**Kick-off: platform for the eight-rope building robot**

A university construction-robotics group runs a rope robot on a test site. It needs the part that hangs in the ropes: a moving platform that turns its tool, with a tool that lays timber ceiling panels on masonry walls. We build two a year. We are a small machine and welding shop with three-axis machines, one welder and no money for moulds or dies. Parts and labour should stay under €70,000 each.

**Given by the site**
- Eight winches with 10 mm rope, each up to 5 kN and 1.5 m/s. Four ropes come from the tower tops, four from pulleys that ride up and down the towers. The work area is 4.6 × 8.4 m.
- 48 V, EtherCAT and air at 6 bar.
- A dock that takes four upward 30 mm balls on a 600 mm circle.
- Panels of 1,900 × 700 × 80 mm with four M16 studs on 1,528 × 508 mm, true to 2 mm. The studs end flush with the timber, in recesses 60 mm wide and 35 mm deep.
- Other tools with an ISO 9409-1-125-6-M10 flange, to be swapped at a stand without hands.

**Targets**
- Payload 100 kg. If a panel catches on a wall, all its weight may hang at one end.
- Mass with this tool at most 140 kg.
- Height from lowest to highest rigid point at most 1.05 m, to fit the dock.
- Any heading, by the shorter way round; a quarter turn with full load in 3 s.
- Panel secured within 5 s of touchdown, without hands, with the platform up to 6 mm off.
- A height profile of what lies below, at least 300 mm long.
- The tension of each rope, measured at the platform and still readable after an emergency stop.
- Loss of power or air must release neither panel nor tool.
- Dry-weather use in mortar dust.

---

**What the ropes and the panel ask**

The full payload weighs 981 N. If it hangs at one end of the stud pattern, 764 mm from the centre, it tilts the tool with 981 × 0.764 = 749 N m. Any rope may pull with 5 kN, in a direction that changes as the platform travels. These two cases size most of the structure.

**1. Cross the ropes to resist tilting**

The lower ring's ropes rise to the tower tops; the upper ring's run level or downward to the riding pulleys. As an example, take a slope of 0.7 for the rising ropes and the others as level.
- Crossed, the lower rope's line passes 30 + 770 × 0.7 = 569 mm below the deck at the centre, and the upper one 320 mm above it. That is a lever of about 0.89 m.
- Uncrossed, the two lines pass 83 and 30 mm below the deck. Only about 50 mm is left to resist tilting.

The lower heads sit on the cut corners of a 1,000 mm ring. The upper heads sit in pairs on two sides of an 890 mm ring.

**2. A welded aluminium truss, solid where the ropes pull**

The rings are 6061-T6 tubes and solid bars between milled corner blocks. Steel of the same section would weigh nearly three times as much.

Two heads pull on each upper head rail, each 136 mm from the rail's end. As a simple beam it sees 5,000 × 136 = 680 N m.
- A 25 × 50 × 6 mm tube would reach 146 MPa before any holes. 6061 keeps only about 110 MPa beside a weld.
- A solid 35 × 50 mm bar reaches 85 MPa at its 11 mm bolt holes, so I use that. A hard stop doubles this to 171 MPa, too much beside the side flats' welds. Unless the welded ends and top plate are shown to relieve it enough, the rail must grow thicker. Four dowels also tie the top plate to the two rails.

**3. Rope heads that keep one point of pull**

A shackle is cheaper, but its point of pull wanders and the rope lengths then no longer give the position. Each head has a swivel and a tilt axis that cross 130 mm from the ring. Both are passive, and a fixed point of pull needs no angle encoders.

- **Swivel:** a 42CrMo4 shaft, 25 mm thick, in a sealed 7205 pair. With the rope pulling square to it, 5,000 N × 31 mm gives 101 MPa at the bearing's edge.
- **Tilt:** a 16 mm pin in a sealed needle bearing with a static rating of 15.3 kN, three times the pull.
- **Tension:** a 20 kN load cell in line with the rope. A hard stop that doubles the pull uses half its rating.
- **Mounting:** a 10 mm dowel takes the side pull at 5,000 / 78.5 = 64 MPa. M10 screws, each clamping with 20 kN, hold a 7075 plate to the ring: two at an upper head, four at a lower one.
- **Lower seats:** a hard stop that pulls square to a lower head with 10 kN puts 10,000 × 0.13 = 1,300 N m on its joint. With two screws on the ring's own 50 mm, one edge would unload above about 330 N m, and that stop would ask 26 kN of each screw, more than its clamp. So the seat is a 25 × 100 mm bar that reaches 50 mm below the ring, where the rising rope lifts the plate off. The plate bears on 93 mm of it, and the middle third of that height ends 6 mm below the head's axis. The four screws pull 25 mm below the axis, so the edge unloads only above 80 kN × 19 mm = 1,520 N m.

**4. The yaw drive goes inside the truss**

Hung below the lower ring, the drive would lower the tool by 170 mm and make the platform about 1.10 m high, which misses the limit. Inside, the height is 935 mm.

The drive and four electronics boxes sit on a hub that enters through the deck's 950 mm round opening. The hub's box corners reach a radius of only 436 mm. Sixteen bolted struts and four hangers from the top plate hold it, so it can be built on the bench and taken out again.

**5. Turning 100 kg without winding up cables**

The panel's inertia is 100 × (1.9² + 0.7²) / 12 = 34 kg m²; I allow 14 for the tool. A quarter turn in 3 s needs 0.70 rad/s², or 34 N m.

- A direct drive for this would be large and heavy. A pinion on an open ring gear would run in mortar dust.
- A 1.4 N m frameless motor with a sealed strain wave reducer of ratio 100 gives 1.4 × 100 × 0.65 = 91 N m. The reducer is rated at 67 N m, which sets the limit.
- The 1.5 N m spring-applied brake holds 150 N m at the output, below the reducer's 157 N m peak.

A cable loop would force the tool to unwind the long way round. Power, bus, safety signals and air therefore pass a slip ring and the hollow drive.

**6. Steady pads for the caught panel**

The reducer's bearing takes 258 N m, not 749. A large slewing ring would cope, at more mass and cost. Instead, four nylon pads run 0.5 mm under a round track, at a radius of 490 mm. I estimate that the gap closes at about half the bearing's limit. The track is faced after welding, because weld distortion would use up the gap.

**7. Screw the panel on**

Suction cups lose their grip when the air fails, and the flush studs offer nothing to hook. A thread holds without power.

- Four couplers each drive an M16 socket. The feet stand on the timber, the stud pushes the sprung socket back, and the socket then screws down 15 mm.
- 2 N m gives about 1.2 kN: 2 / (0.00032 + 0.0013) m. That is five times an even share of the load, and over twice the share with the panel caught at one end.
- The 15 mm take 7.5 turns, or 1.5 s at 300 rpm. That sets the 10:1 gearhead; with 50:1 it would take 7.5 s.
- A link on two crossed pins lets each socket float 3 mm each way. Its cone catches a stud 9 mm off.

The arms are 80 × 60 × 3 mm tube, wide enough for the 58 mm servos. With the panel caught, 490 N × 531 mm gives 17 MPa where an arm leaves the tool plates.

**8. Change tools only at the stand**

The bought changer is locked by springs and opened by air, with the ISO flange on both sides. Two valves in series feed its release port. With a tool on, they open only while a coded sensor reads the stand.

**9. Lasers on a slide**

Fixed lasers give points, not a profile. Two lasers on a driven slide cover 330 mm. A camera finds the panel's place.

**10. A stop that leaves the sensors live**

Separate 48 V channels feed the drives and the logic. A stop opens the drive channels and the brakes close; load cells, encoders and bus stay on.

**How two a year are made**

Nothing needs a mould or die.
- **Sawn 6061 stock:** rails, head seats, flats, rods, hangers, struts, tool arms, posts, neck, braces, foot bars, arm spacers, outrigger block, slide brackets and laser bar.
- **Laser-cut 6061:** deck, top plate, track, lugs, hub beams, hub plate, tool plates, neck flange, camera plate and coupler cheeks. Head plates are 7075, home sensor straps 304.
- **Laser-cut 5052, rolled or bent:** track webs and box straps.
- **Milled:** corner blocks, coupler plates and strut forks in 6061; clevises in 7075. The forks are 13 mm wide for 12 mm lugs, with room for coating and weld pull.
- **Turned 6061:** head housings and sleeves, yaw housing, bearing shield, tool flange and cable tube. Bearing and motor seats that must run true are cut in one chucking.
- **Turned 42CrMo4:** head shafts, coupler spindles, links and sockets. The rotor shaft is 304.
- **Machined after welding:** the track's face, the rope heads' bolt and dowel holes in the rings, and the neck flange's face, pilot and pin hole.
- **Others:** coiled socket springs, an etched FR4 fuse board and a sawn acetal screw bush.
- **Bought:** motors, reducer, brake, bearings, changer, slip ring, load cells, sensors, enclosures and rail modules.

**Order of assembly**

1. Weld the hub's beams and hangers. Weld the outer truss, with the hub and struts bolted in as a jig for the lugs. Take them out, face the track and coat.
2. Fit the top plate, docking balls, head plates and home sensors.
3. Build the yaw drive on the bench, bolt it under the hub plate, then add slip ring, changer and boxes.
4. Raise the hub through the deck, screw its hangers to the top plate and bolt in the struts.
5. Build the rope heads and bolt them on.
6. Weld the tool frame; fit its box, slide, couplers and camera.
7. Lock the tool into the changer, set the pads' gap, and wire.

For service, a box lid's screws are undone by hand. Raised 40 mm, the lid clears the tallest module, which stands 36.5 mm above the base's rim, and slides in over the hub. A side lid also moves inward on the way up, past the rope heads' screws.

**Check against the brief**

- **Payload 100 kg over the work area:** to be tested. I estimate a peak rope tension of 4.7 kN, which leaves little below 5 kN; it must be worked out over the whole area with a 128 kg platform.
- **Panel caught at one end:** to be tested; it depends on the pads' gap. How bearing and pads share the 749 N m must be worked out first.
- **Mass 140 kg:** to be weighed. The budget is 110 kg; a tally by sub-assembly gives 128 kg.
- **Height 1.05 m:** met, 935 mm with the sockets hanging and the upper ropes near level.
- **Any heading, shorter way:** met. The yaw axis has no end stop; the ±180° in the program only covers each heading once.
- **Quarter turn in 3 s:** met by calculation, 2.1 s at 67 N m.
- **Secured in 5 s:** met by calculation within the 3 mm float: at most 9 turns, or 1.8 s of screwing.
- **Platform 6 mm off:** not met yet. With 2 mm of stud error the cone still catches, but beyond the 3 mm float the platform must shift in its ropes. Before release, the float must grow to 6 + 2 = 8 mm each way and be tested. Over the link's 66 mm that is a lean of 7° instead of 2.6°, and the link would strike the spindle's bore. Link, pin eyes, spring seat and spindle have to be worked out together for it; the model still has the 3 mm.
- **Profile 300 mm:** met, 330 mm.
- **Tension readable after a stop:** met; the 4 A channels for load cells and bus stay on.
- **Nothing released without power or air:** met; the M16 thread's 2.5° lead locks itself, and springs lock the changer.
- **Dust:** to be tested. Rope heads and yaw drive have sealed bearings; the coupler sockets and the laser slide's rail and screw are open, and need covers if they clog.
- **Site interfaces:** met for dock balls (four of 30 mm on 600 mm), studs (1,528 × 508 mm), supplies (48 V, EtherCAT, 6 bar) and tool flange (ISO 9409-1-125-6-M10). Each other tool needs its own changer plate, and swaps without hands are to be tested at the stand.
- **€70,000:** not costed; parts and hours must be added up before release. Stock sections, laser-cut plate, passive heads and bought modules serve it.

**Weak spots**

- A lower head's joint stays closed in a hard stop that pulls upward only by calculation, at 1,300 of 1,520 N m. Sideways, across the plate's 80 mm, it unloads above about 1,070 N m: 80 kN × 80 / 6 mm. A hard stop that slants to the side may therefore open a corner. Its screws must clamp harder or its plate and seat grow wider, and the joint then needs a proof load in both directions.
- An upper head's joint is only 50 mm high, with two M10 screws. One edge unloads above about 330 N m, and sooner when the rope also pulls outward against the clamp. In a hard stop a downward slope of about 11° is enough: 10 kN × 130 mm × sin 11° gives about 250 N m, and (40 - 9.8) kN × 50 / 6 mm holds no more. Sideways, across the plate's 80 mm, it unloads above about 530 N m. Even without a hard stop, a far pulley 71° off the ring's normal asks 5 kN × 130 mm × sin 71° = 615 N m. The side flats stand where a taller seat would go. Before release, another way to keep this joint closed must be worked out and proof-loaded; the model doesn't have one.
- Each head's housing is held to its plate by two M10 screws on the midline. Sideways this joint also unloads above about 530 N m, and a hard stop asks 10 kN × 115 mm = 1,150 N m. It needs more screws, set to the sides.
- No strop bypasses the load cells; they rely on their 60 kN breaking load. The site has yet to be asked whether that is enough.
- The load cells' leads allow only the half turn of swivel that the site asks for.

design.py (build123d, millimetres) builds the pieces and their assembly, and ends with product, the parts list, where each made piece names the folder of its shop programs. Its other words: bodies: what moves as one, the first standing still; joins: how the copies of a body hold; joints: a tree, each at 0 in the pose drawn; stops: copies that meet at the end of a range; couples: gears, screws, belts and cables; springs: their two ends; cables: drawn only; order: each copy with the way it comes from, and how far; show: about six seconds of the product at work; stands: false if it is held, hung or bolted down; mounted: what a wall, door or bench holds; part_of: the larger machine; carries: the load of its use; yearly: how many are made in a year; spec: the ratings, loads, sizes and flows of such a product; drives: what moves each axis; tools: tool points with their payload; tolerances: datums, sizes and fits that matter, by piece. Part 1 of 4:

FILE: design.py
"""The platform of an eight-rope construction robot, with its rope heads, yaw drive and ceiling-panel tool."""

from functools import cache, partial
from math import atan2, cos, degrees, hypot, pi, radians, sin, sqrt, tan

from build123d import *


# ---------------------------------------------------------------- main sizes; heights count from the deck, the lower ring's top
LOWER_HALF, LOWER_CUT = 500, 95  # lower ring: half its width, and how much each corner is cut
UPPER_HALF, UPPER_CUT, UPPER_TOP = 445, 205, 350
BAND_W, BAND_H, SKIN = 25, 50, 5  # ring section, and the plate on each ring
LOWER_WALL, UPPER_WALL, HEAD_RAIL_W = 4, 6, 35  # sized for 5 kN in any rope
UPPER_UNDER = UPPER_TOP - SKIN - BAND_H
LOWER_UNDER = -SKIN - BAND_H
LOWER_DIAGONAL = (2 * LOWER_HALF - LOWER_CUT) / sqrt(2)
UPPER_DIAGONAL = (2 * UPPER_HALF - UPPER_CUT) / sqrt(2)
NODE = 190  # the inner struts meet at (+-NODE, +-NODE)
ARM_ANGLE, ARM_TOP, COUPLER_R = 18.4, -285, 805  # the tool's four arms and their couplers
PANEL, PANEL_TOP, WALL_BLOCK = (1900, 700, 80), -565, (175, 748, 248)  # the work: a ceiling panel on a wall's top course
HANG = WALL_BLOCK[2] + PANEL[2] - PANEL_TOP
ROPE_D, ROPE_DRAWN = 10, 1400
# The ropes run on to the site frame, which carries the pulleys, the four pulley lifts and the eight winches
PULLEY_PLAN, TOP_PULLEY_Z, LIFT_PULLEY_Z = [(-4050, -1620), (4050, -1620), (4050, 10000), (-4050, 10000)], 2570, 250

ALU, ALU_SHEET, STEEL, ACETAL = "aluminium 6061-T6", "aluminium 5052-H32", "mild steel S235", "acetal (POM)"
ALU_HARD, ALLOY, STAINLESS = "aluminium 7075-T6", "alloy steel 42CrMo4", "stainless steel 304"
BLACK, ANODISED, ZINC, BRIGHT = "#171a26 paint", "#14161c anodised", "zinc steel", "stainless steel"
COARSE = {3: 0.5, 4: 0.7, 5: 0.8, 6: 1, 8: 1.25, 10: 1.5, 12: 1.75, 16: 2}
LEAD_IN, SLIP = 0.5, 0.02  # a dowel is pressed into one piece, and its hole in the other is larger by SLIP
DIAMOND_OVER, DIAMOND_UNDER, TIGHT = 0.018, 0.05, 0.02  # a diamond pin's p6 shank and its head, and how much a tight seat is reamed under size
REAM_STOCK, REAM_RUN_OUT, DRILL_POINT = 0.3, 0.5, 118
CLEAR = {3: 3.4, 4: 4.5, 5: 5.5, 6: 6.6, 8: 8.4, 10: 11}
UP, DOWN, EAST, WEST, NORTH, SOUTH = (0, 0, 1), (0, 0, -1), (1, 0, 0), (-1, 0, 0), (0, 1, 0), (0, -1, 0)
CUT, FLIP, CENTRE, BOTH = Mode.SUBTRACT, Rot(180, 0, 0), [(0, 0)], (1, -1)

# ---------------------------------------------------------------- the list of pieces
PIECES, MAKERS = {}, {}


def made(name, material, finish, **more):
    def enter(maker):
        PIECES[name] = {"folder": maker.__name__.removeprefix("make_"), "material": material, "finish": finish, **more}
        MAKERS[name] = maker
        return maker
    return enter


def bought(name, sold_as, material, finish, grams, threads=()):
    def enter(maker):
        PIECES[name] = {"bought": sold_as, "material": material, "finish": finish, "grams": grams, "threads": list(threads)}
        MAKERS[name] = maker
        return maker
    return enter


def threads(d, points, depth, plane=Plane.XY, male=False, pitch=None):
    """Threads of a bought piece, from a plane downward."""
    return [{"male": male, "d": d, "pitch": pitch or COARSE[d], "from": tuple(plane.from_local_coords((u, v, 0))),
             "to": tuple(plane.from_local_coords((u, v, -depth)))} for u, v in points]


# ---------------------------------------------------------------- features that many pieces share
def grid(u, v):
    return [(u, v), (-u, v), (-u, -v), (u, -v)]


def pair(u, v=0):
    return [(u, v), (-u, v)]


def bolt_circle(d, count, start=0):
    return [(d / 2 * cos(a), d / 2 * sin(a)) for a in (radians(start + 360 * k / count) for k in range(count))]


def top(z):
    return Plane.XY.offset(z)


def under(z):
    return Plane((0, 0, z), EAST, DOWN)


def wall(way, distance):
    """An upright face that looks along way; its second coordinate is z."""
    return Plane(Vector(way) * distance, Vector(UP).cross(Vector(way)), way)


def block(length, width, z0, z1, at=CENTRE, mode=Mode.ADD):
    with Locations([(x, y, (z0 + z1) / 2) for x, y in at]):
        Box(length, width, z1 - z0, mode=mode)


def boss(d, z0, z1, at=CENTRE, plane=Plane.XY, mode=Mode.ADD):
    with Locations([plane.location * Pos(u, v, (z0 + z1) / 2) for u, v in at]):
        Cylinder(d / 2, z1 - z0, mode=mode)


def holes(d, at=CENTRE, plane=Plane.XY, depth=None):
    """From the plane down to a depth, or else right through."""
    boss(d, -(depth or LOWER_HALF), 0 if depth else LOWER_HALF, at, plane, CUT)


def tapped(d, at, plane, depth):
    """Blind threads; the core hole goes three pitches deeper."""
    holes(d, at, plane, depth)
    holes(d - COARSE[d], at, plane, depth + 3 * COARSE[d])


def drilled(d, at, plane, depth):
    """Holes that end in the drill's point."""
    holes(d, at, plane, depth)
    with Locations([plane.location * Pos(u, v, -depth) for u, v in at]):
        Cone(0, d / 2, d / 2 / tan(radians(DRILL_POINT / 2)), align=(Align.CENTER, Align.CENTER, Align.MAX), mode=CUT)


def reamed(d, at, plane, depth):
    """Blind holes for dowels; the drill goes a little deeper than the reamer."""
    holes(d, at, plane, depth)
    drilled(d - REAM_STOCK, at, plane, depth + REAM_RUN_OUT)


def outline(points, radius=0, plane=Plane.XY):
    if sum(a[0] * b[1] - a[1] * b[0] for a, b in zip(points, points[1:] + points[:1])) < 0:
        points = points[::-1]
    with BuildSketch(plane) as sketch:
        Polygon(*points, align=None)
        if radius:
            fillet(sketch.vertices(), radius)
    return sketch.sketch


def symmetric(half):
    return half + [(-u, v) for u, v in reversed(half)]


def half_section(outside, bore=None):
    """The section of a turned piece from (diameter, z) lists, both in rising z."""
    bore = bore or [(0, outside[0][1]), (0, outside[-1][1])]
    return outline([(d / 2, z) for d, z in outside + bore[::-1]], plane=Plane.XZ)


def ring(inside, outside, z0, z1, edge=0):
    with BuildPart() as part:
        boss(outside, z0, z1)
        holes(inside)
        if edge:
            chamfer(part.edges().filter_by(GeomType.CIRCLE), edge)
    return part.part


def lead_in(part, d, z, size=LEAD_IN):
    chamfer([e for e in part.edges().filter_by(GeomType.CIRCLE) if abs(2 * e.radius - d) + abs(e.arc_center.Z - z) < 0.01], size)


def drilled_plate(points, radius, thickness, *drilling):
    with BuildPart() as part:
        extrude(outline(points, radius), thickness)
        for d, at in drilling:
            holes(d, at)
    return part.part


# ---------------------------------------------------------------- screws and nuts
# Threads in metal that have no lock nut are set with medium threadlocker, those of load cells and rope ends too.
# Screws in threads of the welded frames are tightened to 1.2 N m (M4), 3 N m (M5), 4 N m (M6) and 40 N m (M10).
CAP_HEAD = {3: (5.5, 2.5), 4: (7, 3), 5: (8.5, 4), 6: (10, 5), 8: (13, 6), 10: (16, 8)}
BUTTON_HEAD = {5: (9.5, 3), 8: (14, 5)}
NUT = {5: (8, 4.7), 6: (10, 5.2), 8: (13, 6.8), 10: (16, 8.4), 12: (18, 10.8)}
WASHER = {10: (10.5, 20, 0, 2)}


def hexagon(across_flats, plane):
    return outline(bolt_circle(across_flats / cos(pi / 6), 6), plane=plane)


def make_screw(d, length):
    head, key = CAP_HEAD[d]
    with BuildPart() as part:
        revolve(half_section([(0.8 * d, -length), (d, 0.1 * d - length), (d, 0), (head, 0), (head, d)]), Axis.Z)
        extrude(hexagon(key, top(d)), -0.55 * d, mode=CUT)
    return part.part


def make_button_screw(d, length):
    head, key = BUTTON_HEAD[d]
    with BuildPart() as part:
        revolve(half_section([(d, -length), (d, 0), (head, 0), (head, 0.08 * d), (0.8 * head, 0.35 * d), (0.8 * d, 0.55 * d)]), Axis.Z)
        extrude(hexagon(key, top(0.55 * d)), -0.35 * d, mode=CUT)
    return part.part


def make_nut(d):
    with BuildPart() as part:
        extrude(hexagon(NUT[d][0], Plane.XY), NUT[d][1])
        holes(d)
    return part.part


def make_lock_nut(d):
    flats, height = NUT[d]
    with BuildPart() as part:
        extrude(hexagon(flats, Plane.XY), height)
        revolve(half_section([(0.94 * flats, height), (0.94 * flats, height + 0.2 * d), (0.8 * flats, height + 0.3 * d)]), Axis.Z)
        holes(d)
    return part.part


def make_washer(d):
    return ring(*WASHER[d])


def make_dowel(d, length):
    with BuildPart() as part:
        boss(d + 0.012, 0, length)
        chamfer(part.edges().filter_by(GeomType.CIRCLE), d / 10)
    return part.part


def diamond_pin(d, length):
    """The shank is pressed in below z = 0; the head bears on two lands toward +y and -y, and gives way along x."""
    shank, head, edge, land = d + DIAMOND_OVER, d - DIAMOND_UNDER, d / 10, d / 5
    with BuildPart() as part:
        revolve(half_section([(head, 0), (head, length / 2 - edge), (head - 2 * edge, length / 2)]), Axis.Z)
        extrude(outline(symmetric([(land / 2, -d / 2), (0.4 * d, 0), (land / 2, d / 2)])), length, mode=Mode.INTERSECT)
        revolve(half_section([(shank - 2 * edge, -length / 2), (shank, edge - length / 2), (shank, 0)]), Axis.Z)
    return part.part


def shoulder_screw(d, length, thread, thread_l, head, head_h):
    with BuildPart() as part:
        revolve(half_section([(thread, -length - thread_l), (thread, -length), (d - 0.03, -length), (d - 0.03, 0), (head, 0), (head, head_h)]), Axis.Z)
        extrude(hexagon(d / 2, top(head_h)), -head_h / 2, mode=CUT)
    return part.part


def grommet(hole, thickness, bore):
    """The wall lies from z = 0 down."""
    t = thickness
    with BuildPart() as part:
        revolve(half_section([(hole - 1, -t - 2), (hole + 2, -t), (hole, -t), (hole, 0), (hole + 3, 0), (hole + 1, 1.5)], [(bore, -t - 2), (bore, 1.5)]), Axis.Z)
    return part.part


def standard(kind, norm, maker, *size):
    label = "M" + "x".join(map(str, size))
    PIECES[f"{kind} {label}"], MAKERS[f"{kind} {label}"] = {"bought": f"{norm} {label}", "finish": ZINC}, partial(maker, *size)
    return f"{kind} {label}"


screw = partial(standard, "Screw", "ISO4762", make_screw)
button_screw = partial(standard, "Button screw", "ISO7380", make_button_screw)
nut = partial(standard, "Nut", "ISO4032", make_nut)
lock_nut = partial(standard, "Lock nut", "ISO7040", make_lock_nut)
washer = partial(standard, "Washer", "ISO7089", make_washer)

DOWEL_D, DOWEL_L, SMALL_DOWEL, LARGE_DOWEL, SOCKET_DOWEL = 8, 20, (5, 16), (10, 20), (8, 30)
for pin, (pin_d, pin_l) in {"Dowel": (DOWEL_D, DOWEL_L), "Small dowel": SMALL_DOWEL, "Large dowel": LARGE_DOWEL}.items():
    PIECES[pin], MAKERS[pin] = {"bought": f"ISO2338 {pin_d}x{pin_l}"}, partial(make_dowel, pin_d, pin_l)


# Where a pilot or a round dowel locates a joint, a diamond pin clocks it; its lands stand across the line to that pilot or dowel
@bought("Small diamond pin", "diamond dowel pin 5 x 16, hardened and ground, shank p6, head 4.95", "hardened steel", "ground steel", 2)
def make_small_diamond_pin():
    return diamond_pin(*SMALL_DOWEL)


@bought("Large diamond pin", "diamond dowel pin 10 x 20, hardened and ground, shank p6, head 9.95", "hardened steel", "ground steel", 10)
def make_large_diamond_pin():
    return diamond_pin(*LARGE_DOWEL)


# ---------------------------------------------------------------- platform: outer truss
CORNER_LEG, CORNER_R, CORNER_SCREWS = 24, 40, [(-13, 8), (-13, -8)]
RAIL_SCREWS, DIAGONAL_SCREWS = pair(45) + pair(83), pair(23)
FLAT_W, FLAT_T, FLAT_OFFSET, FLAT_EYE = 40, 10, 64, 24
TIE_HOLE, TIE_HOLES, VENT = 4, [p for k in range(2, 6) for p in pair(25 * k)], 4
ROD_D, ROD_INSET, FLAT_INSET = 12, 26, 17
UPPER_HEAD_OFFSET, HEAD_BOLTS = 80, pair(26)
SEAT_DROP, LOW_BOLTS = 50, pair(26, -50)  # a lower head's seat reaches below the ring, for two more bolts where the rising rope lifts the plate off
SEAT_BOLTS = [(u, BAND_H / 2) for u, _ in HEAD_BOLTS]  # a dowel between them, on the head's axis, takes the rope's side pull
RAIL_BOLTS = [(u + s * UPPER_HEAD_OFFSET, v) for s in BOTH for u, v in SEAT_BOLTS]
HOME_OFFSET, HOME_SCREWS, HOME_SENSOR_Z, HOME_T, HOME_REACH = 165, (14, 36), -50, 6, 16  # heights from the lower ring's underside
HOME_TAPS = [p for z in HOME_SCREWS for p in pair(HOME_OFFSET, z)]
BALL_POSTS, GLAND_AT, HOSE_EYE_AT = bolt_circle(600, 4), (-139, -385), (110, -405)
LIFTING_EYES = grid(400, 138)
SIDE_WINDOW = [(79, 48), (420, 48), (420, 85), (352, 108), (368, 188), (420, 202), (420, 229), (340, 309)]
FRONT_WINDOW = [(50, 81), (309, 340), (245, 404), (238, 364), (206, 318), (100, 318), (85, 405), (50, 405)]
DECK_WINDOW, DECK_OPENING_R = [(225, 473), (300, 432), (354, 390), (398, 434), (365, 473)], LOWER_HALF - BAND_W
WEB_T, WEB_ARC = 3, 66  # a curved web under the deck's edge spans each corner
TRACK_T = 5  # a round track for the tool's steady pads lies under webs and rails, and is faced after welding
TRACK_UNDER = LOWER_UNDER - TRACK_T


def octagon(half, cut):
    return symmetric([(half - cut, -half), (half, cut - half), (half, half - cut), (half - cut, half)])


def corner_places(half, cut):
    return [Rot(0, 0, 90 * k) * Pos(half, s * (half - cut)) * Rot(0, 0, s * 22.5) for k in range(4) for s in BOTH]


def rail_places(distance, *angles):
    return [Rot(0, 0, angle) * Pos(distance - BAND_W / 2, 0) * Rot(0, 0, 90) for angle in angles]


def spread(places, points):
    return [tuple((place * Pos(u, v)).position)[:2] for place in places for u, v in points]


SIDES, DIAGONALS = (0, 90, 180, 270), (45, 135, 225, 315)
DECK_SCREWS = spread(corner_places(LOWER_HALF, LOWER_CUT), CORNER_SCREWS)
TOP_SCREWS = (spread(corner_places(UPPER_HALF, UPPER_CUT), CORNER_SCREWS) + spread(rail_places(UPPER_HALF, *SIDES), RAIL_SCREWS)
              + spread(rail_places(UPPER_DIAGONAL, *DIAGONALS), DIAGONAL_SCREWS))
# Four dowels let the top plate tie the two head rails together; they are reamed with the plate in place
RAIL_DOWELS = pair(20)
TOP_DOWELS = spread(rail_places(UPPER_HALF, 0, 180), RAIL_DOWELS)
ROD_FEET = spread(corner_places(LOWER_HALF, LOWER_CUT), [(-ROD_INSET, 0)])
ROD_HEADS = spread(corner_places(UPPER_HALF, UPPER_CUT), [(-15, 0)])
SIDE_LEAN = degrees(atan2(LOWER_HALF - BAND_W / 2 - UPPER_HALF + FLAT_INSET, UPPER_UNDER))
CORNER_LEAN = degrees(atan2(LOWER_DIAGONAL - BAND_W / 2 - UPPER_DIAGONAL + FLAT_INSET, UPPER_UNDER))
ROD_LEAN = degrees(atan2((Vector(ROD_FEET[0]) - Vector(ROD_HEADS[0])).length, UPPER_UNDER))


@made("Corner block", ALU, BLACK)
def make_corner_block():
    s, c = sin(pi / 8), cos(pi / 8)
    leg = [(-CORNER_LEG * s, CORNER_LEG * c), (-CORNER_LEG * s - BAND_W * c, CORNER_LEG * c - BAND_W * s)]
    with BuildPart() as part:
        with BuildSketch() as plan:
            Polygon((0, 0), *leg, (-BAND_W / c, 0), *[(x, -y) for x, y in leg[::-1]], align=None)
            fillet(plan.vertices().sort_by_distance((0, 0, 0))[0], CORNER_R)
            fillet(plan.vertices().sort_by_distance((-BAND_W, 0, 0))[0], CORNER_R - BAND_W)
        extrude(amount=BAND_H)
        tapped(5, CORNER_SCREWS, top(BAND_H), 10)
    return part.part


def ring_rail(side, t, top_screws=(), outer_screws=()):
    length = side - 2 * CORNER_LEG
    with BuildPart() as part:
        block(length, BAND_W, 0, BAND_H)
        block(length, BAND_W - 2 * t, t, BAND_H - t, mode=CUT)
        if top_screws:
            holes(5, top_screws, top(BAND_H), t)
        if outer_screws:
            holes(4, outer_screws, wall(SOUTH, BAND_W / 2), t)
        if not top_screws and not outer_screws:
            holes(VENT, [(0, BAND_H / 2)], wall(NORTH, BAND_W / 2), t)  # vent for welding
    return part.part


@made("Upper rail", ALU, BLACK)
def make_upper_rail():
    return ring_rail(2 * (UPPER_HALF - UPPER_CUT), UPPER_WALL, RAIL_SCREWS)


@made("Upper head rail", ALU, BLACK)
def make_upper_head_rail():  # solid, for the pull of two ropes and the heads' bolts
    with BuildPart() as part:
        block(2 * (UPPER_HALF - UPPER_CUT - CORNER_LEG), HEAD_RAIL_W, 0, BAND_H, [(0, (HEAD_RAIL_W - BAND_W) / 2)])
        tapped(5, RAIL_SCREWS, top(BAND_H), 10)
        holes(DOWEL_D, RAIL_DOWELS)
        holes(CLEAR[10], RAIL_BOLTS, Plane.XZ)
        holes(LARGE_DOWEL[0], pair(UPPER_HEAD_OFFSET, BAND_H / 2), Plane.XZ)
    return part.part


@made("Upper corner rail", ALU, BLACK)
def make_upper_corner_rail():
    return ring_rail(UPPER_CUT * sqrt(2), UPPER_WALL, DIAGONAL_SCREWS)


@made("Lower rail", ALU, BLACK)
def make_lower_rail():
    return ring_rail(2 * (LOWER_HALF - LOWER_CUT), LOWER_WALL)


@made("Lower sensor rail", ALU, BLACK)
def make_lower_sensor_rail():
    return ring_rail(2 * (LOWER_HALF - LOWER_CUT), LOWER_WALL, outer_screws=HOME_TAPS)


@made("Head seat", ALU, BLACK)
def make_head_seat():
    with BuildPart() as part:
        block(LOWER_CUT * sqrt(2) - 2 * CORNER_LEG, BAND_W, -SEAT_DROP, BAND_H)
        # The tip of the housing's lower screw needs a hole too
        holes(CLEAR[10], SEAT_BOLTS + [(u, v + BAND_H / 2) for u, v in LOW_BOLTS + HEAD_SCREWS[1:]], Plane.XZ)
        holes(LARGE_DOWEL[0], [(0, BAND_H / 2)], Plane.XZ)
    return part.part


def windows(points, radius, thickness):
    for sx, sy in grid(1, 1):
        extrude(outline([(sx * x, sy * y) for x, y in points], radius), thickness, mode=CUT)


@made("Deck plate", ALU, BLACK)
def make_deck_plate():
    with BuildPart() as part:
        extrude(outline(octagon(LOWER_HALF, LOWER_CUT), CORNER_R), SKIN)
        holes(2 * DECK_OPENING_R)
        windows(DECK_WINDOW, 6, SKIN)
        windows([(y, x) for x, y in DECK_WINDOW], 6, SKIN)
        holes(CLEAR[5], DECK_SCREWS)
    return part.part


@made("Track web", ALU_SHEET, BLACK)
def make_track_web():
    with BuildPart() as part:
        revolve(half_section([(2 * (DECK_OPENING_R + WEB_T), z) for z in (0, BAND_H)], [(2 * DECK_OPENING_R, z) for z in (0, BAND_H)]), Axis.Z, WEB_ARC)
    return part.part


@made("Pad track", ALU, BLACK)
def make_pad_track():
    return ring(2 * DECK_OPENING_R, 2 * LOWER_HALF, 0, TRACK_T)


@made("Top plate", ALU, BLACK)
def make_top_plate():
    with BuildPart() as part:
        extrude(outline(octagon(UPPER_HALF, UPPER_CUT), CORNER_R), SKIN)
        windows(SIDE_WINDOW, 12, SKIN)
        windows(FRONT_WINDOW, 12, SKIN)
        holes(CLEAR[5], TOP_SCREWS)
        holes(CLEAR[8], grid(NODE, NODE) + BALL_POSTS + [HOSE_EYE_AT])
        holes(32, LIFTING_EYES)
        holes(25, [GLAND_AT])  # M25 x 1.5
        holes(DOWEL_D, TOP_DOWELS)
    return part.part


def between_levels(lean, rise=UPPER_UNDER):
    """Trims a bar along x, which leans by that angle, to two level faces."""
    Box(rise, 100, 2 * rise, rotation=(0, -lean, 0), mode=Mode.INTERSECT)


def flat_strut(lean):
    with BuildPart() as part:
        Box(2 * UPPER_UNDER, FLAT_W, FLAT_T)
        between_levels(lean)
        holes(FLAT_EYE)
        holes(TIE_HOLE, TIE_HOLES)
    return part.part


@made("Side flat", ALU, BLACK)
def make_side_flat():
    return flat_strut(SIDE_LEAN)


@made("Corner flat", ALU, BLACK)
def make_corner_flat():
    return flat_strut(CORNER_LEAN)


@made("Brace rod", ALU, BLACK)
def make_brace_rod():
    with BuildPart() as part:
        boss(ROD_D, -UPPER_UNDER, UPPER_UNDER, plane=Plane.YZ)
        between_levels(ROD_LEAN)
    return part.part


@bought("Grommet", "rubber grommet for a 24 mm hole in a 10 mm wall", "rubber EPDM", "black rubber", 7)
def make_grommet():
    t = FLAT_T / 2
    with BuildPart() as part:
        revolve(half_section([(22, -t - 4), (28, -t), (FLAT_EYE, -t), (FLAT_EYE, t), (28, t), (22, t + 4)], [(13, -t - 4), (13, t + 4)]), Axis.Z)
    return part.part


POST_D, BALL_POST_H, BALL_D = 16, 42, 30


@made("Ball post", ALU, ANODISED)
def make_ball_post():
    return ring(8, POST_D, 0, BALL_POST_H)


@bought("Docking ball", "hardened ball stud 30 mm, M8", STAINLESS, BRIGHT, 115, threads(8, CENTRE, 14, male=True))
def make_docking_ball():
    with BuildPart() as part:
        with Locations((0, 0, BALL_D / 2 + 0.5)):
            Sphere(BALL_D / 2)
        boss(14, 0, 5)
        boss(8, -14, 0)
    return part.part


def cable_gland(d, bore):
    with BuildPart() as part:
        revolve(half_section([(d, -8), (d, 0.7 * d), (0.8 * d, 0.9 * d)]), Axis.Z)
        extrude(hexagon(1.4 * d, Plane.XY), 4)
        extrude(hexagon(1.2 * d, top(6)), 0.4 * d)
        holes(bore)
    return part.part


@bought("Entry gland", "two-cable gland M25 x 1.5, nylon", "PA6", "light grey plastic", 22, threads(25, CENTRE, 8, male=True, pitch=1.5))
def make_entry_gland():
    return cable_gland(25, 18)


@bought("Hose eye", "eye bolt M8, eye 20", STEEL, ZINC, 60, threads(8, CENTRE, 13, male=True))
def make_hose_eye():
    with BuildPart() as part:
        with Locations((0, 0, 19)):
            Torus(14, 4, rotation=(90, 0, 0))
        boss(20, 0, 6)
        boss(8, -13, 0)
    return part.part


@made("Home sensor strap", STAINLESS, BRIGHT, threads=threads(12, [(0, HOME_SENSOR_Z)], HOME_T, top(HOME_T), pitch=1))
def make_home_sensor_strap():
    return drilled_plate(symmetric([(12, HOME_SENSOR_Z - 14), (12, BAND_H - 2)]), 8, HOME_T,
                         (CLEAR[4], [(0, z) for z in HOME_SCREWS]), (12, [(0, HOME_SENSOR_Z)]))


SENSOR_L, SENSOR_SUNK = 32, 2
SENSOR_THREAD = threads(12, CENTRE, SENSOR_L - 5, top(SENSOR_L - 5), True, 1)


@bought("Proximity sensor", "inductive proximity sensor M12 x 1, 24 V PNP, 8 mm on all metals", "brass", "nickel", 20, SENSOR_THREAD)
@bought("Panel sensor", "optical proximity sensor M12 x 1, 24 V PNP, set from 1 to 15 mm", "brass", "nickel", 20, SENSOR_THREAD)
def make_proximity_sensor():
    with BuildPart() as part:
        boss(12, 0, SENSOR_L - 5)
        boss(8, 0, SENSOR_L)
    return part.part


@bought("Sensor nut", "thin hexagon nut M12 x 1", "brass", "nickel", 4, threads(12, CENTRE, 4, top(4), pitch=1))
def make_sensor_nut():
    return drilled_plate(bolt_circle(17 / cos(pi / 6), 6), 0, 4, (12, CENTRE))


# ---------------------------------------------------------------- platform: inner truss
LUG_T, LUG_PIN = 12, 22
STRUT_W, STRUT_T, STRUT_END, STRUT_FORK, FORK_W, STRUT_SLOT, STRUT_WEB = 35, 20, 12, 33, LUG_T + 1, 17, 12
# The fork has room for the plate's tolerance, its coat and the pull of the welds; the bolt's shoulder seats on the far cheek and can't close it
FORK_LEAD_IN, STRUT_PIN, STRUT_PIN_L, STRUT_EYE, LUG_EYE = 2, 10, 25, 10.1, 10.4
NODE_PIN, NODE_LOW, NODE_HIGH, NODE_TOP, NODE_LAP = 228, 105, 140, 155, 120
HUB_Z, HUB_T, HUB_ARM, HUB_REACH = 110, 8, 158, 380
LOWER_STRUT = (LOWER_HALF - BAND_W / 2 - NODE_PIN, LUG_PIN - NODE_LOW)  # outward and upward, from pin to pin
UPPER_STRUT = (UPPER_HALF - BAND_W / 2 - NODE_PIN, UPPER_UNDER - LUG_PIN - NODE_HIGH)
BEAM_SCREWS = pair(110)
HUB_SCREWS = spread([Rot(0, 0, a) * Pos(0, NODE) for a in SIDES], BEAM_SCREWS)
BOX_R, DIN_SCREWS = 302, pair(110)  # the lids lift clear inside the head rails, and slide in over the hub for service
BOX_PLACES = [Rot(0, 0, a) * Pos(0, -BOX_R) for a in SIDES]  # front, right, back, left
YAW_BOLTS, CABLE_WAY_D, CABLE_WAYS = bolt_circle(116, 8, 22.5), 70, grid(105, 105)
YAW_DOWELS, SLIP_RING_SEAT, SLIP_RING_SCREWS = bolt_circle(116, 2), 32, bolt_circle(67, 3, 90)


@made("Strut lug", ALU, BLACK)
def make_strut_lug():
    with BuildPart() as part:
        block(22, LUG_PIN, 0, LUG_T, [(0, LUG_PIN / 2)])
        boss(22, 0, LUG_T, [(0, LUG_PIN)])
        holes(LUG_EYE, [(0, LUG_PIN)])
    return part.part


def forked_strut(length):
    with BuildPart() as part:
        block(length + 2 * STRUT_END, STRUT_W, -STRUT_T / 2, STRUT_T / 2)
        with BuildSketch():
            SlotOverall(length - 2 * (STRUT_FORK + STRUT_WEB), STRUT_SLOT)
            with Locations(pair(length / 2)):
                SlotOverall(2 * STRUT_FORK, FORK_W)
            with Locations(pair(length / 2 + STRUT_END)):
                RegularPolygon(FORK_W / 2 + FORK_LEAD_IN, 4)
        extrude(amount=STRUT_T, both=True, mode=CUT)
        holes(8, pair(length / 2), Plane.XZ)
        for way in (NORTH, SOUTH):  # each bolt passes one cheek and is threaded in the other
            holes(STRUT_EYE, [(length / 2, 0)], wall(way, STRUT_W / 2), STRUT_W / 2)
    return part.part


@made("Lower strut", ALU, ANODISED)
def make_lower_strut():
    return forked_strut(hypot(*LOWER_STRUT))


@made("Upper strut", ALU, ANODISED)
def make_upper_strut():
    return forked_strut(hypot(*UPPER_STRUT))


@bought("Strut pin", "fitted bolt 10 x 25 with M8 thread, 12.9", "hardened steel", "bright steel", 29, threads(8, CENTRE, 13, top(-STRUT_PIN_L), True))
def make_strut_pin():
    return shoulder_screw(STRUT_PIN, STRUT_PIN_L, 8, 13, 16, 7)


def hub_beam(lap_side):
    # Four beams cross in half laps at the nodes; their ends are the struts' inner lugs
    half = [(NODE + 15, HUB_Z - 36), (NODE_PIN + 14, NODE_LOW - 10), (NODE_PIN + 14, NODE_TOP), (HUB_ARM + 4, NODE_TOP), (HUB_ARM + 4, HUB_Z)]
    with BuildPart() as part:
        extrude(outline(symmetric(half), 3), LUG_T / 2, both=True)
        block(LUG_T + 0.2, 100, -LUG_T, LUG_T, pair(NODE, NODE_LAP + 50 * lap_side), CUT)
        holes(LUG_EYE, pair(NODE_PIN, NODE_LOW) + pair(NODE_PIN, NODE_HIGH))
        tapped(6, BEAM_SCREWS, wall(NORTH, HUB_Z), 14)
    return part.part


@made("Hub beam", ALU, BLACK)
def make_hub_beam():
    return hub_beam(1)


@made("Hub cross beam", ALU, BLACK)
def make_hub_cross_beam():
    return hub_beam(-1)


@made("Hanger", ALU, BLACK)
def make_hanger():
    height = UPPER_TOP - SKIN - NODE_TOP
    with BuildPart() as part:
        boss(POST_D, 0, height)
        tapped(8, CENTRE, top(height), 18)
    return part.part


@made("Hub plate", ALU, ANODISED)
def make_hub_plate():
    arm = [(-HUB_ARM, -HUB_REACH), (HUB_ARM, -HUB_REACH), (HUB_ARM, -HUB_ARM)]
    with BuildPart() as part:
        extrude(outline(spread([Rot(0, 0, a) for a in SIDES], arm), 10), HUB_T)
        for place in BOX_PLACES:
            extrude(outline(spread([place * Pos(0, 10)], grid(95, 72)), 20), HUB_T, mode=CUT)
        holes(CLEAR[6], HUB_SCREWS + YAW_BOLTS)
        holes(CABLE_WAY_D, CABLE_WAYS)
        holes(SMALL_DOWEL[0] + SLIP, YAW_DOWELS)
        holes(4, SLIP_RING_SCREWS)
        holes(SLIP_RING_SEAT)
        holes(5, spread(BOX_PLACES, DIN_SCREWS))
    return part.part


# ---------------------------------------------------------------- rope heads: z runs outward from the ring's face
HEAD_PLATE_T, HEAD_FLANGE, HEAD_END, HEAD_PIN, HEAD_D = 15, 27, 105, 130, 76
HEAD_SCREWS, HEAD_OVAL, HEAD_TILT = [(0, 53), (0, -53)], 132, (-45, 90)  # with the swivel, the tilt covers a hemisphere
HEAD_BEARING = (69, 99)  # a 7205 pair, back to back, 25 x 52 x 30
HEAD_HOUSING = [(HEAD_OVAL, HEAD_PLATE_T), (HEAD_OVAL, HEAD_FLANGE), (HEAD_D + 3, HEAD_FLANGE), (HEAD_D, HEAD_FLANGE + 4),
                (HEAD_D, HEAD_END - 2), (HEAD_D - 4, HEAD_END)]
HEAD_HOUSING_BORE = [(54, HEAD_PLATE_T), (52, HEAD_PLATE_T + 1), (52, HEAD_BEARING[1]), (45, HEAD_BEARING[1]), (45, HEAD_END)]
HEAD_WIDTH, TONGUE, TONGUE_ROOT, HEAD_THREAD = 80, 20, 107, (58, 71)
HEAD_SHAFT = [(23, HEAD_THREAD[0]), (25, HEAD_THREAD[0] + 1), (25, HEAD_THREAD[1] + 3), (25.01, HEAD_THREAD[1] + 4), (25.01, HEAD_BEARING[1]),
              (32, HEAD_BEARING[1]), (32, HEAD_BEARING[1] + 1), (44, HEAD_BEARING[1] + 1), (44, TONGUE_ROOT), (36, TONGUE_ROOT),
              (36, HEAD_PIN + 11), (24, HEAD_PIN + 18)]
NEEDLE_D, CLEVIS_PIN, CLEVIS_GAP, CELL_THREAD = 22, 16, TONGUE + 0.2, 12
NEEDLE_SEAT, SLEEVE_PLAY = NEEDLE_D - TIGHT, 0.2  # the seat is 22 N7; the sleeve is short, so that the housing seats on its flange
CLEVIS_W, CLEVIS_SLOT, CLEVIS_END, CELL_L, CELL_W, ROPE_END_L = 40, 23, 38, 42, 50, 190
HEAD_PAIR = "sealed angular contact ball bearing pair 7205 DB, 25 x 52 x 30"
SEAT_WASHER = (10.5, 30, 0, 2.5)


@made("Head plate", ALU_HARD, "aluminium")
def make_head_plate():  # one plate for both rings; the upper heads leave the low bolts' holes empty
    return drilled_plate(grid(HEAD_WIDTH / 2, HEAD_OVAL / 2 + 2), 15, HEAD_PLATE_T, (10, HEAD_BOLTS + LOW_BOLTS + HEAD_SCREWS), (LARGE_DOWEL[0] + SLIP, CENTRE))


@bought("Seat washer", "large or penny washer ISO7093 M10, 30 x 2.5, zinc steel", STEEL, ZINC, 12)
def make_seat_washer():
    return ring(*SEAT_WASHER)


@made("Head housing", ALU, ANODISED)
def make_head_housing():
    with BuildPart() as part:
        revolve(half_section(HEAD_HOUSING, HEAD_HOUSING_BORE), Axis.Z)
        block(HEAD_WIDTH, 2 * HEAD_OVAL, 0, HEAD_PIN, mode=Mode.INTERSECT)
        holes(CLEAR[10], HEAD_SCREWS)
    return part.part


HEAD_SLEEVE = (45, 51.9, HEAD_PLATE_T, HEAD_BEARING[0] - SLEEVE_PLAY)  # keeps the bearing pair at the housing's lip when the rope is slack


@made("Head sleeve", ALU, "aluminium")
def make_head_sleeve():
    return ring(*HEAD_SLEEVE, LEAD_IN)


@made("Head shaft", ALLOY, "blackened steel")
def make_head_shaft():
    with BuildPart() as part:
        revolve(half_section(HEAD_SHAFT), Axis.Z)
        block(50, 20, TONGUE_ROOT, HEAD_PIN + 20, [(0, s * (TONGUE / 2 + 10)) for s in BOTH], CUT)
        holes(NEEDLE_SEAT, [(0, HEAD_PIN)], Plane.XZ)  # seat of an HK1620-2RS
    return part.part


@made("Head clevis", ALU_HARD, ANODISED)
def make_head_clevis():
    with BuildPart() as part:
        block(CLEVIS_W, CLEVIS_W, 0, CLEVIS_END)
        boss(CLEVIS_W, -CLEVIS_W / 2, CLEVIS_W / 2, plane=Plane.XZ)
        block(CLEVIS_W, CLEVIS_GAP, -CLEVIS_W, CLEVIS_SLOT, mode=CUT)
        holes(CLEVIS_PIN, plane=Plane.XZ)
        holes(CELL_THREAD, CENTRE, top(CLEVIS_END), CLEVIS_END - CLEVIS_SLOT)
    return part.part


@bought("Head bearing outer", HEAD_PAIR, "bearing steel", "bright steel", 170)
def make_head_bearing_outer():
    return ring(34.1, 52, *HEAD_BEARING, 1)


@bought("Head bearing inner", HEAD_PAIR, "bearing steel", "bright steel", 90)
def make_head_bearing_inner():
    return ring(25, 34, *HEAD_BEARING, 1)


def slotted_nut(d, outside, height):
    with BuildPart() as part:
        revolve(half_section([(outside - 6, 0), (outside, 1.5), (outside, height)], [(d, 0), (d, height)]), Axis.Z)
        block(4, 4, 0, height, bolt_circle(outside, 4), CUT)
    return part.part


@bought("Head locknut", "bearing locknut KM5, M25 x 1.5, self-locking", STEEL, "bright steel", 28, threads(25, CENTRE, 7, top(7), pitch=1.5))
def make_head_locknut():
    return slotted_nut(25, 38, 7)


@bought("Needle bearing", "sealed needle bearing HK1620-2RS, 16 x 22 x 20, static 15.3 kN", "bearing steel", "bright steel", 18)
def make_needle_bearing():
    return ring(CLEVIS_PIN, NEEDLE_D + 0.04, 0.1 - TONGUE / 2, TONGUE / 2 - 0.1, LEAD_IN)


@bought("Head pin", "fitted bolt 16 x 40 with M12 thread, hardened to 60 HRC and ground", "hardened steel", "bright steel", 112,
        threads(12, CENTRE, 18, top(-CLEVIS_W), True))
def make_head_pin():
    return shoulder_screw(CLEVIS_PIN, CLEVIS_W, 12, 18, 24, 10)


# A hard stop with the full load doubles a rope's 5 kN, which is half the cell's rating
@bought("Load cell", "compact S-beam load cell 20 kN, breaking at 60 kN, 2 mV/V, M12, with one 12.9 stud", STAINLESS, "grey steel", 290,
        threads(12, CENTRE, 14, male=True) + threads(12, CENTRE, 13, top(CELL_L)))
def make_load_cell():
    with BuildPart() as part:
        block(24, CELL_W, 0, CELL_L)
        block(24, 36, 11, 13, [(0, 7)], CUT)
        block(24, 36, CELL_L - 15, CELL_L - 13, [(0, -7)], CUT)
        boss(12, -14, 0)
        holes(12, CENTRE, top(CELL_L), 14)
        boss(9, 0, 14, [(0, CELL_L / 2)], wall(NORTH, CELL_W / 2))
    return part.part


@bought("Rope end", "rope end: fork terminal M12 with thimble and spliced eye of 10 mm HMPE rope, 90 kN", STAINLESS, BRIGHT, 230,
        threads(12, CENTRE, 12, male=True))
def make_rope_end():
    with BuildPart() as part:
        boss(12, -12, 0)
        extrude(hexagon(19, Plane.XY), 10)
        extrude(outline(symmetric([(12, 10), (12, 52)]), 7, Plane.XZ), 13, both=True)
        block(30, 14, 19, 60, mode=CUT)
        extrude(outline(symmetric([(10, 23), (20, 38), (18, 58), (5, 105)]), 4, Plane.XZ), 5.5, both=True)
        extrude(outline([(9, 40), (0, 84), (-9, 40)], 2, Plane.XZ), 6, both=True, mode=CUT)
        boss(10, -18, 18, [(0, 38)], Plane.XZ)
        revolve(half_section([(17, 92), (17, 115), (14, 125), (ROPE_D + 1, ROPE_END_L)]), Axis.Z)
    return part.part


# ---------------------------------------------------------------- yaw drive, in platform heights
YAW_SEAT, YAW_OUT, YAW_IN = -24, -45, 9.5  # reducer: flange seat, output face, input face
STATOR_Z, SHIELD_Z, BRAKE_Z, BRAKE_TOP, ENCODER_Z = 24, 50, 62, 90, 93
MOTOR_LEAD_Z, SENSOR_LEAD_Z = 42, 98
LEAD_HOLE, LEAD_HOLE_DEPTH, LEAD_HOLES = 12, 25, [(0, MOTOR_LEAD_Z), (0, SENSOR_LEAD_Z)]
REDUCER_BOLTS, OUTPUT_BOLTS, INPUT_BOLTS = bolt_circle(102, 12), bolt_circle(57, 12), bolt_circle(35.5, 6)
BRAKE_BOLTS, READER_SCREWS = bolt_circle(93.5, 4, 45), pair(9, 39)
REDUCER_DOWEL, OUTPUT_DOWELS, DOWEL_SEAT = bolt_circle(102, 1, 15), bolt_circle(66, 2, 15), SMALL_DOWEL[1] / 2 + 1
FLANGE_DOWEL = OUTPUT_DOWELS[:1]  # one pin clocks the tool flange; the grip of its twelve 12.9 screws carries the torque
# Both faces of the changer are ISO 9409-1-125-6-M10: rim 160 h8, pilot 80 H7, and a 10 H7 pin hole on the bolt circle
FLANGE_D, PILOT_D, PILOT_DEPTH, TOOL_BOLTS, TOOL_DOWEL = 159.97, 80, 8, bolt_circle(125, 6), bolt_circle(125, 1, 90)
FLANGE_Z, CHANGER_Z, NECK_TOP, CHANGER_D, SPIGOT_D, SPIGOT_H = -65, -115, -150, 156, PILOT_D - 0.03, 6
CONTACTS_Z = CHANGER_Z - 10
YAW_HOUSING = [(128, YAW_SEAT), (130, YAW_SEAT + 1), (130, HUB_Z - 1), (128, HUB_Z)]
YAW_HOUSING_BORE = [(92, YAW_SEAT), (90.02, YAW_SEAT + 1), (90.02, 12), (82.6, 12), (82.6, STATOR_Z), (85.05, STATOR_Z), (85.05, SHIELD_Z - 0.5),
                    (86, SHIELD_Z), (102, SHIELD_Z), (102, HUB_Z - 1), (104, HUB_Z)]
ROTOR_SHAFT = [(56, YAW_IN - 3), (56, STATOR_Z - 2), (50.95, STATOR_Z - 2), (50.95, BRAKE_Z - 8), (50.01, BRAKE_Z - 7.5), (50.01, BRAKE_Z + 1),
               (48.95, BRAKE_Z + 2), (48.95, ENCODER_Z), (47.95, ENCODER_Z), (47.95, 102), (47, 103)]
ROTOR_SHAFT_BORE = [(43, YAW_IN - 3), (42.03, YAW_IN - 2.5), (42.03, YAW_IN), (29, YAW_IN), (29, YAW_IN + 4), (43, YAW_IN + 4), (43, 103)]
SHIELD = [(101, SHIELD_Z), (101.96, SHIELD_Z + 0.5), (101.96, BRAKE_Z - 0.5), (101, BRAKE_Z)]
SHIELD_BORE = [(61, SHIELD_Z), (61, BRAKE_Z - 7), (65, BRAKE_Z - 7), (65, BRAKE_Z - 0.5), (66, BRAKE_Z)]
TOOL_FLANGE = [(FLANGE_D - 2, FLANGE_Z), (FLANGE_D, FLANGE_Z + 1), (FLANGE_D, YAW_OUT - 0.3), (FLANGE_D - 2, YAW_OUT + 0.7)]
TUBE_SEAT, TUBE_TOP = FLANGE_Z + PILOT_DEPTH, HUB_Z  # the cable tube turns with the tool flange, and a slot in its top drives the slip ring
CABLE_TUBE_D, CABLE_BORE, TUBE_FLANGE_D, TUBE_END, TUBE_SCREWS, TUBE_SLOT = 25, 22, 48, TUBE_SEAT - 4, bolt_circle(36, 3, 45), (12, 4.2)
TOOL_FLANGE_BORE = [(PILOT_D + 1, FLANGE_Z), (PILOT_D, FLANGE_Z + LEAD_IN), (PILOT_D, TUBE_SEAT), (CABLE_TUBE_D + 1, TUBE_SEAT), (CABLE_TUBE_D, TUBE_SEAT + LEAD_IN),
                    (CABLE_TUBE_D, YAW_OUT - 3), (44, YAW_OUT - 3), (44, YAW_OUT), (76.03, YAW_OUT), (76.03, YAW_OUT + 0.7)]
CABLE_TUBE = [(TUBE_FLANGE_D, TUBE_END), (TUBE_FLANGE_D, TUBE_SEAT), (CABLE_TUBE_D - 0.05, TUBE_SEAT), (CABLE_TUBE_D - 0.05, TUBE_TOP - 0.5), (CABLE_TUBE_D - 1, TUBE_TOP)]
CABLE_TUBE_BORE = [(CABLE_BORE + 4, TUBE_END), (CABLE_BORE, TUBE_END + 2), (CABLE_BORE, TUBE_TOP - 0.9), (CABLE_BORE + 1, TUBE_TOP)]
SLIP_RING_D, SLIP_RING_Z, SLIP_RING_H, SLIP_RING_FLANGE, SLIP_RING_END = 56, HUB_Z + HUB_T, 95, 4, TUBE_TOP - 14
FLANGE_SINK_D, FLANGE_SINK, CHANGER_SINK = 8, 13, 18
REDUCER = "sealed hollow strain wave reducer, size 25, ratio 100, 67 N m, with crossed roller output bearing and pin holes"
YAW_MOTOR = "frameless servo motor 85 mm, 48 V 350 W, 1.4 N m"
YAW_BEARING = "sealed ball bearing 61810-2RS, 50 x 65 x 7"
YAW_BRAKE = "hollow spring-applied brake 1.5 N m, 24 V 12 W, bore 49"  # 150 N m at the output, within the reducer's peak
# The encoder counts the motor's turns without power, so the tool's angle is known at every start, with or without a tool
YAW_ENCODER = "absolute multiturn ring encoder 64 mm with reader, bore 48, 19 bit, 16 bit battery-free turn counter, 5 V"
SLIP_RING = "slip ring 56 mm with one air passage, 2 x 30 A, 2 x 5 A, 8 signals and 100 Mbit Ethernet"
CHANGER = "tool changer 160, 300 kg, locked by springs and opened by air, with guide pins, lock and tool-present sensors, and central port and contacts for 48 V 30 A, logic and bus"


@made("Yaw housing", ALU, ANODISED)
def make_yaw_housing():
    with BuildPart() as part:
        revolve(half_section(YAW_HOUSING, YAW_HOUSING_BORE), Axis.Z)
        tapped(6, YAW_BOLTS, top(HUB_Z), 14)
        tapped(4, REDUCER_BOLTS, under(YAW_SEAT), 9)
        tapped(4, BRAKE_BOLTS, top(SHIELD_Z), 12)
        reamed(SMALL_DOWEL[0], YAW_DOWELS, top(HUB_Z), DOWEL_SEAT)
        reamed(SMALL_DOWEL[0], [(x, -y) for x, y in REDUCER_DOWEL], under(YAW_SEAT), DOWEL_SEAT)
        holes(LEAD_HOLE, LEAD_HOLES, wall(NORTH, max(YAW_HOUSING)[0] / 2), LEAD_HOLE_DEPTH)
    return part.part


@made("Rotor shaft", STAINLESS, BRIGHT)
def make_rotor_shaft():
    with BuildPart() as part:
        revolve(half_section(ROTOR_SHAFT, ROTOR_SHAFT_BORE), Axis.Z)
        holes(CLEAR[3], INPUT_BOLTS)
    return part.part


@made("Bearing shield", ALU, "aluminium")
def make_bearing_shield():
    with BuildPart() as part:
        revolve(half_section(SHIELD, SHIELD_BORE), Axis.Z)
        holes(CLEAR[4], BRAKE_BOLTS)
    return part.part


@made("Tool flange", ALU, ANODISED)
def make_tool_flange():
    with BuildPart() as part:
        revolve(half_section(TOOL_FLANGE, TOOL_FLANGE_BORE), Axis.Z)
        holes(CLEAR[4], OUTPUT_BOLTS)
        holes(FLANGE_SINK_D, OUTPUT_BOLTS, under(FLANGE_Z), FLANGE_SINK)
        holes(SMALL_DOWEL[0], FLANGE_DOWEL)
        holes(4, TUBE_SCREWS)
        holes(10, TOOL_BOLTS)
        holes(LARGE_DOWEL[0], TOOL_DOWEL)
    return part.part


@made("Cable tube", ALU, "aluminium")
def make_cable_tube():
    with BuildPart() as part:
        revolve(half_section(CABLE_TUBE, CABLE_TUBE_BORE), Axis.Z)
        holes(CLEAR[4], TUBE_SCREWS)
        with BuildSketch(Plane.XZ), Locations((0, TUBE_TOP)):
            SlotOverall(2 * TUBE_SLOT[0], TUBE_SLOT[1], rotation=90)
        extrude(amount=CABLE_TUBE_D, mode=CUT)
    return part.part


@bought("Slip ring", SLIP_RING, ALU, ANODISED, 480)
def make_slip_ring():
    with BuildPart() as part:
        boss(SLIP_RING_D, SLIP_RING_Z, SLIP_RING_Z + SLIP_RING_H)
        boss(78, SLIP_RING_Z, SLIP_RING_Z + SLIP_RING_FLANGE)
        boss(SLIP_RING_SEAT - 0.3, SLIP_RING_Z - 4, SLIP_RING_Z)
        holes(CABLE_BORE, CENTRE, top(SLIP_RING_Z + 60), 70)
        boss(CABLE_BORE + 6, SLIP_RING_Z + 10, SLIP_RING_Z + 60, mode=CUT)
        holes(CLEAR[4], SLIP_RING_SCREWS)
        lead_in(part, SLIP_RING_SEAT - 0.3, SLIP_RING_Z - 4)
    return part.part


@bought("Slip ring rotor", SLIP_RING, STAINLESS, BRIGHT, 170)
def make_slip_ring_rotor():
    with BuildPart() as part:
        boss(CABLE_BORE - 0.1, SLIP_RING_END, SLIP_RING_Z + 59.9)
        boss(CABLE_BORE + 5, SLIP_RING_Z + 10.1, SLIP_RING_Z + 59.9)  # stack of rings
        lead_in(part, CABLE_BORE - 0.1, SLIP_RING_END, 1)
        boss(4, 0, CABLE_TUBE_D / 2 + 1, [(0, TUBE_TOP - 6)], Plane.XZ)  # driving pin
    return part.part


@bought("Lead bush", "ribbed rubber strain relief bush for a 12 mm hole", "rubber EPDM", "black rubber", 2)
def make_lead_bush():
    with BuildPart() as part:
        revolve(half_section([(LEAD_HOLE - 1, -12), (LEAD_HOLE + 0.4, -10), (LEAD_HOLE + 0.4, 0), (16, 0), (14, 3)]), Axis.Z)
        holes(8.5)
    return part.part


@bought("Hub grommet", "rubber grommet for a 70 mm hole in an 8 mm wall", "rubber EPDM", "black rubber", 10)
def make_hub_grommet():
    return grommet(CABLE_WAY_D, HUB_T, 65)


@bought("Reducer housing", REDUCER, "alloy steel", "grey steel", 1428)
def make_reducer_housing():
    with BuildPart() as part:
        boss(90, YAW_OUT + 1, YAW_IN - 6)
        boss(115, YAW_SEAT - 9, YAW_SEAT)
        boss(76.9, YAW_OUT, YAW_SEAT - 2, mode=CUT)
        holes(35.9)
        holes(CLEAR[4], REDUCER_BOLTS)
        holes(SMALL_DOWEL[0] + SLIP, REDUCER_DOWEL)
    return part.part


@bought("Reducer output", REDUCER, "bearing steel", "bright steel", 420, threads(4, OUTPUT_BOLTS, 6, under(YAW_OUT)))
def make_reducer_output():
    with BuildPart() as part:
        boss(76, YAW_OUT, YAW_SEAT - 2.3)
        holes(35.9)
        holes(4, OUTPUT_BOLTS, under(YAW_OUT), 6)
        holes(SMALL_DOWEL[0], OUTPUT_DOWELS, top(YAW_OUT + DOWEL_SEAT), DOWEL_SEAT)
        lead_in(part, 76, YAW_OUT, 0.3)
    return part.part


@bought("Reducer input", REDUCER, "alloy steel", "bright steel", 200, threads(3, INPUT_BOLTS, 4.5, top(YAW_IN)))
def make_reducer_input():
    with BuildPart() as part:
        boss(35, YAW_OUT - 1, YAW_IN)
        boss(42, YAW_IN - 5.6, YAW_IN)
        holes(29)
        holes(3, INPUT_BOLTS, top(YAW_IN), 4.5)
        lead_in(part, 42, YAW_IN)
    return part.part


@bought("Yaw stator", YAW_MOTOR, "laminated silicon steel", "copper", 334)
def make_yaw_stator():
    with BuildPart() as part:
        boss(80.6, STATOR_Z - 5.5, STATOR_Z + 18.5)
        holes(65.6)
        boss(85, STATOR_Z, STATOR_Z + 13)
        holes(63)
        lead_in(part, 85, STATOR_Z)
    return part.part


@bought("Yaw rotor", YAW_MOTOR, "steel ring with neodymium magnets", "nickel", 120)
def make_yaw_rotor():
    return ring(51, 61.8, STATOR_Z - 2, STATOR_Z + 15, LEAD_IN)


@bought("Yaw bearing outer", YAW_BEARING, "bearing steel", "bright steel", 30)
def make_yaw_bearing_outer():
    return ring(55.1, 65, BRAKE_Z - 7, BRAKE_Z, LEAD_IN)


@bought("Yaw bearing inner", YAW_BEARING, "bearing steel", "bright steel", 22)
def make_yaw_bearing_inner():
    return ring(50, 55, BRAKE_Z - 7, BRAKE_Z, LEAD_IN)

@bought("Yaw brake", YAW_BRAKE, STEEL, ZINC, 720, threads(3, READER_SCREWS, 8, top(BRAKE_TOP)))
def make_yaw_brake():
    with BuildPart() as part:
        boss(100, BRAKE_Z, BRAKE_TOP)
        holes(61)
        boss(84, BRAKE_Z + 4, BRAKE_Z + 9, mode=CUT)
        holes(CLEAR[4], BRAKE_BOLTS)
        holes(3, READER_SCREWS, top(BRAKE_TOP), 8)
    return part.part


@bought("Yaw brake disc", YAW_BRAKE, STEEL, "grey steel", 130)
def make_yaw_brake_disc():
    with BuildPart() as part:
        boss(82, BRAKE_Z + 4.2, BRAKE_Z + 8.8)
        boss(58, BRAKE_Z + 3, BRAKE_Z + 20)
        holes(49)
    return part.part


@bought("Encoder ring", YAW_ENCODER, STEEL, "grey steel", 60)
def make_encoder_ring():
    return ring(48, 64, ENCODER_Z, ENCODER_Z + 8, 0.3)


@bought("Encoder reader", YAW_ENCODER, "PBT", "black plastic", 12)
def make_encoder_reader():
    with BuildPart() as part:
        block(28, 13, BRAKE_TOP, BRAKE_TOP + 11, [(0, READER_SCREWS[0][1])])
        holes(CLEAR[3], READER_SCREWS)
    return part.part


@bought("Changer master", CHANGER, ALU, ANODISED, 2800)
def make_changer_master():
    with BuildPart() as part:
        revolve(half_section([(64, CHANGER_Z - 22), (70, CHANGER_Z - 16), (70, CHANGER_Z), (CHANGER_D - 8, CHANGER_Z), (CHANGER_D, CHANGER_Z + 4),
                              (CHANGER_D, FLANGE_Z - 2), (CHANGER_D - 4, FLANGE_Z)]), Axis.Z)
        boss(SPIGOT_D, FLANGE_Z, FLANGE_Z + SPIGOT_H)
        lead_in(part, SPIGOT_D, FLANGE_Z + SPIGOT_H)
        holes(52, CENTRE, top(FLANGE_Z + SPIGOT_H), 30)  # room for the plugs and their spare lead
        holes(28, CENTRE, top(FLANGE_Z), FLANGE_Z - CONTACTS_Z)
        holes(LARGE_DOWEL[0] + SLIP, TOOL_DOWEL, top(FLANGE_Z), 11)
        holes(CLEAR[10], TOOL_BOLTS)
        holes(18, TOOL_BOLTS, under(CHANGER_Z), CHANGER_SINK)
    return part.part


@bought("Changer tool plate", CHANGER, ALU, ANODISED, 1700)
def make_changer_tool_plate():
    with BuildPart() as part:
        boss(CHANGER_D, NECK_TOP, CHANGER_Z)
        chamfer(part.edges().filter_by(GeomType.CIRCLE), 3)
        boss(SPIGOT_D, NECK_TOP - SPIGOT_H, NECK_TOP)
        lead_in(part, SPIGOT_D, NECK_TOP - SPIGOT_H)
        holes(LARGE_DOWEL[0] + SLIP, TOOL_DOWEL, top(NECK_TOP + 11), 11)
        holes(70.05, CENTRE, top(CHANGER_Z), 22)
        holes(CLEAR[10], TOOL_BOLTS)
        holes(18, TOOL_BOLTS, top(CHANGER_Z), CHANGER_SINK)
    return part.part


# ---------------------------------------------------------------- boxes and what they hold
BOX, TOOL_BOX = (310, 210, 70, 165), (470, 215, 75, 110)  # length, width, height of the base, height with the lid
BOX_FLOOR, BOX_WALL, BOX_SLOT_Z, LID_SINK, DIN_H = 4, 3, 42, 5, 7.5
ENTRY_L, TOOL_ENTRY_L, ENTRY_H, ENTRY_PITCH = 230, 360, 26, 13  # cable entries
LID_RIBS, LID_SCREW_L = (13, 39, 65, 91, 117), 100
BOX_GLANDS = [Plane((s * BOX[0] / 2, -60, 38), NORTH, (s, 0, 0)) for s in BOTH]
BOARD, BOARD_SCREWS, CARRIER_H = (100, 72), grid(45, 31), 16
BOARD_INPUT, BOARD_OUTPUTS = -18, [18 * (k - 1.5) for k in range(4)]  # its sockets, along the front and the back edge
ENCLOSURE = "polycarbonate enclosure 310 x 210 x 165 with clear lid and brass inserts"
TOOL_ENCLOSURE = "polycarbonate enclosure 470 x 215 x 110 with clear lid and brass inserts"


def lid_screws(length, width):
    return grid(length / 2 - 10, width / 2 - 10)


def tray(length, width, z0, z1, floor_at):
    """An open shell with a screw column in each corner."""
    extrude(outline(grid(length / 2, width / 2), 8, top(z0)), z1 - z0)
    extrude(outline(grid(length / 2 - BOX_WALL, width / 2 - BOX_WALL), 5, top(z0 + floor_at)), z1 - z0, mode=CUT)
    boss(18, z0, z1, lid_screws(length, width))


def lid_threads(length, width, height, _):
    return threads(4, lid_screws(length, width), 12, top(height))


def box_lid(length, width, z0, z1):
    with BuildPart() as part:
        tray(length, width, z0, z1, -BOX_WALL)
        holes(CLEAR[4], lid_screws(length, width))
        holes(9, lid_screws(length, width), top(z1), LID_SINK)
        block(1.5, 4, z0 + 1, z0 + 30, [p for x in LID_RIBS for p in grid(x, width / 2 - BOX_WALL)])
    return part.part
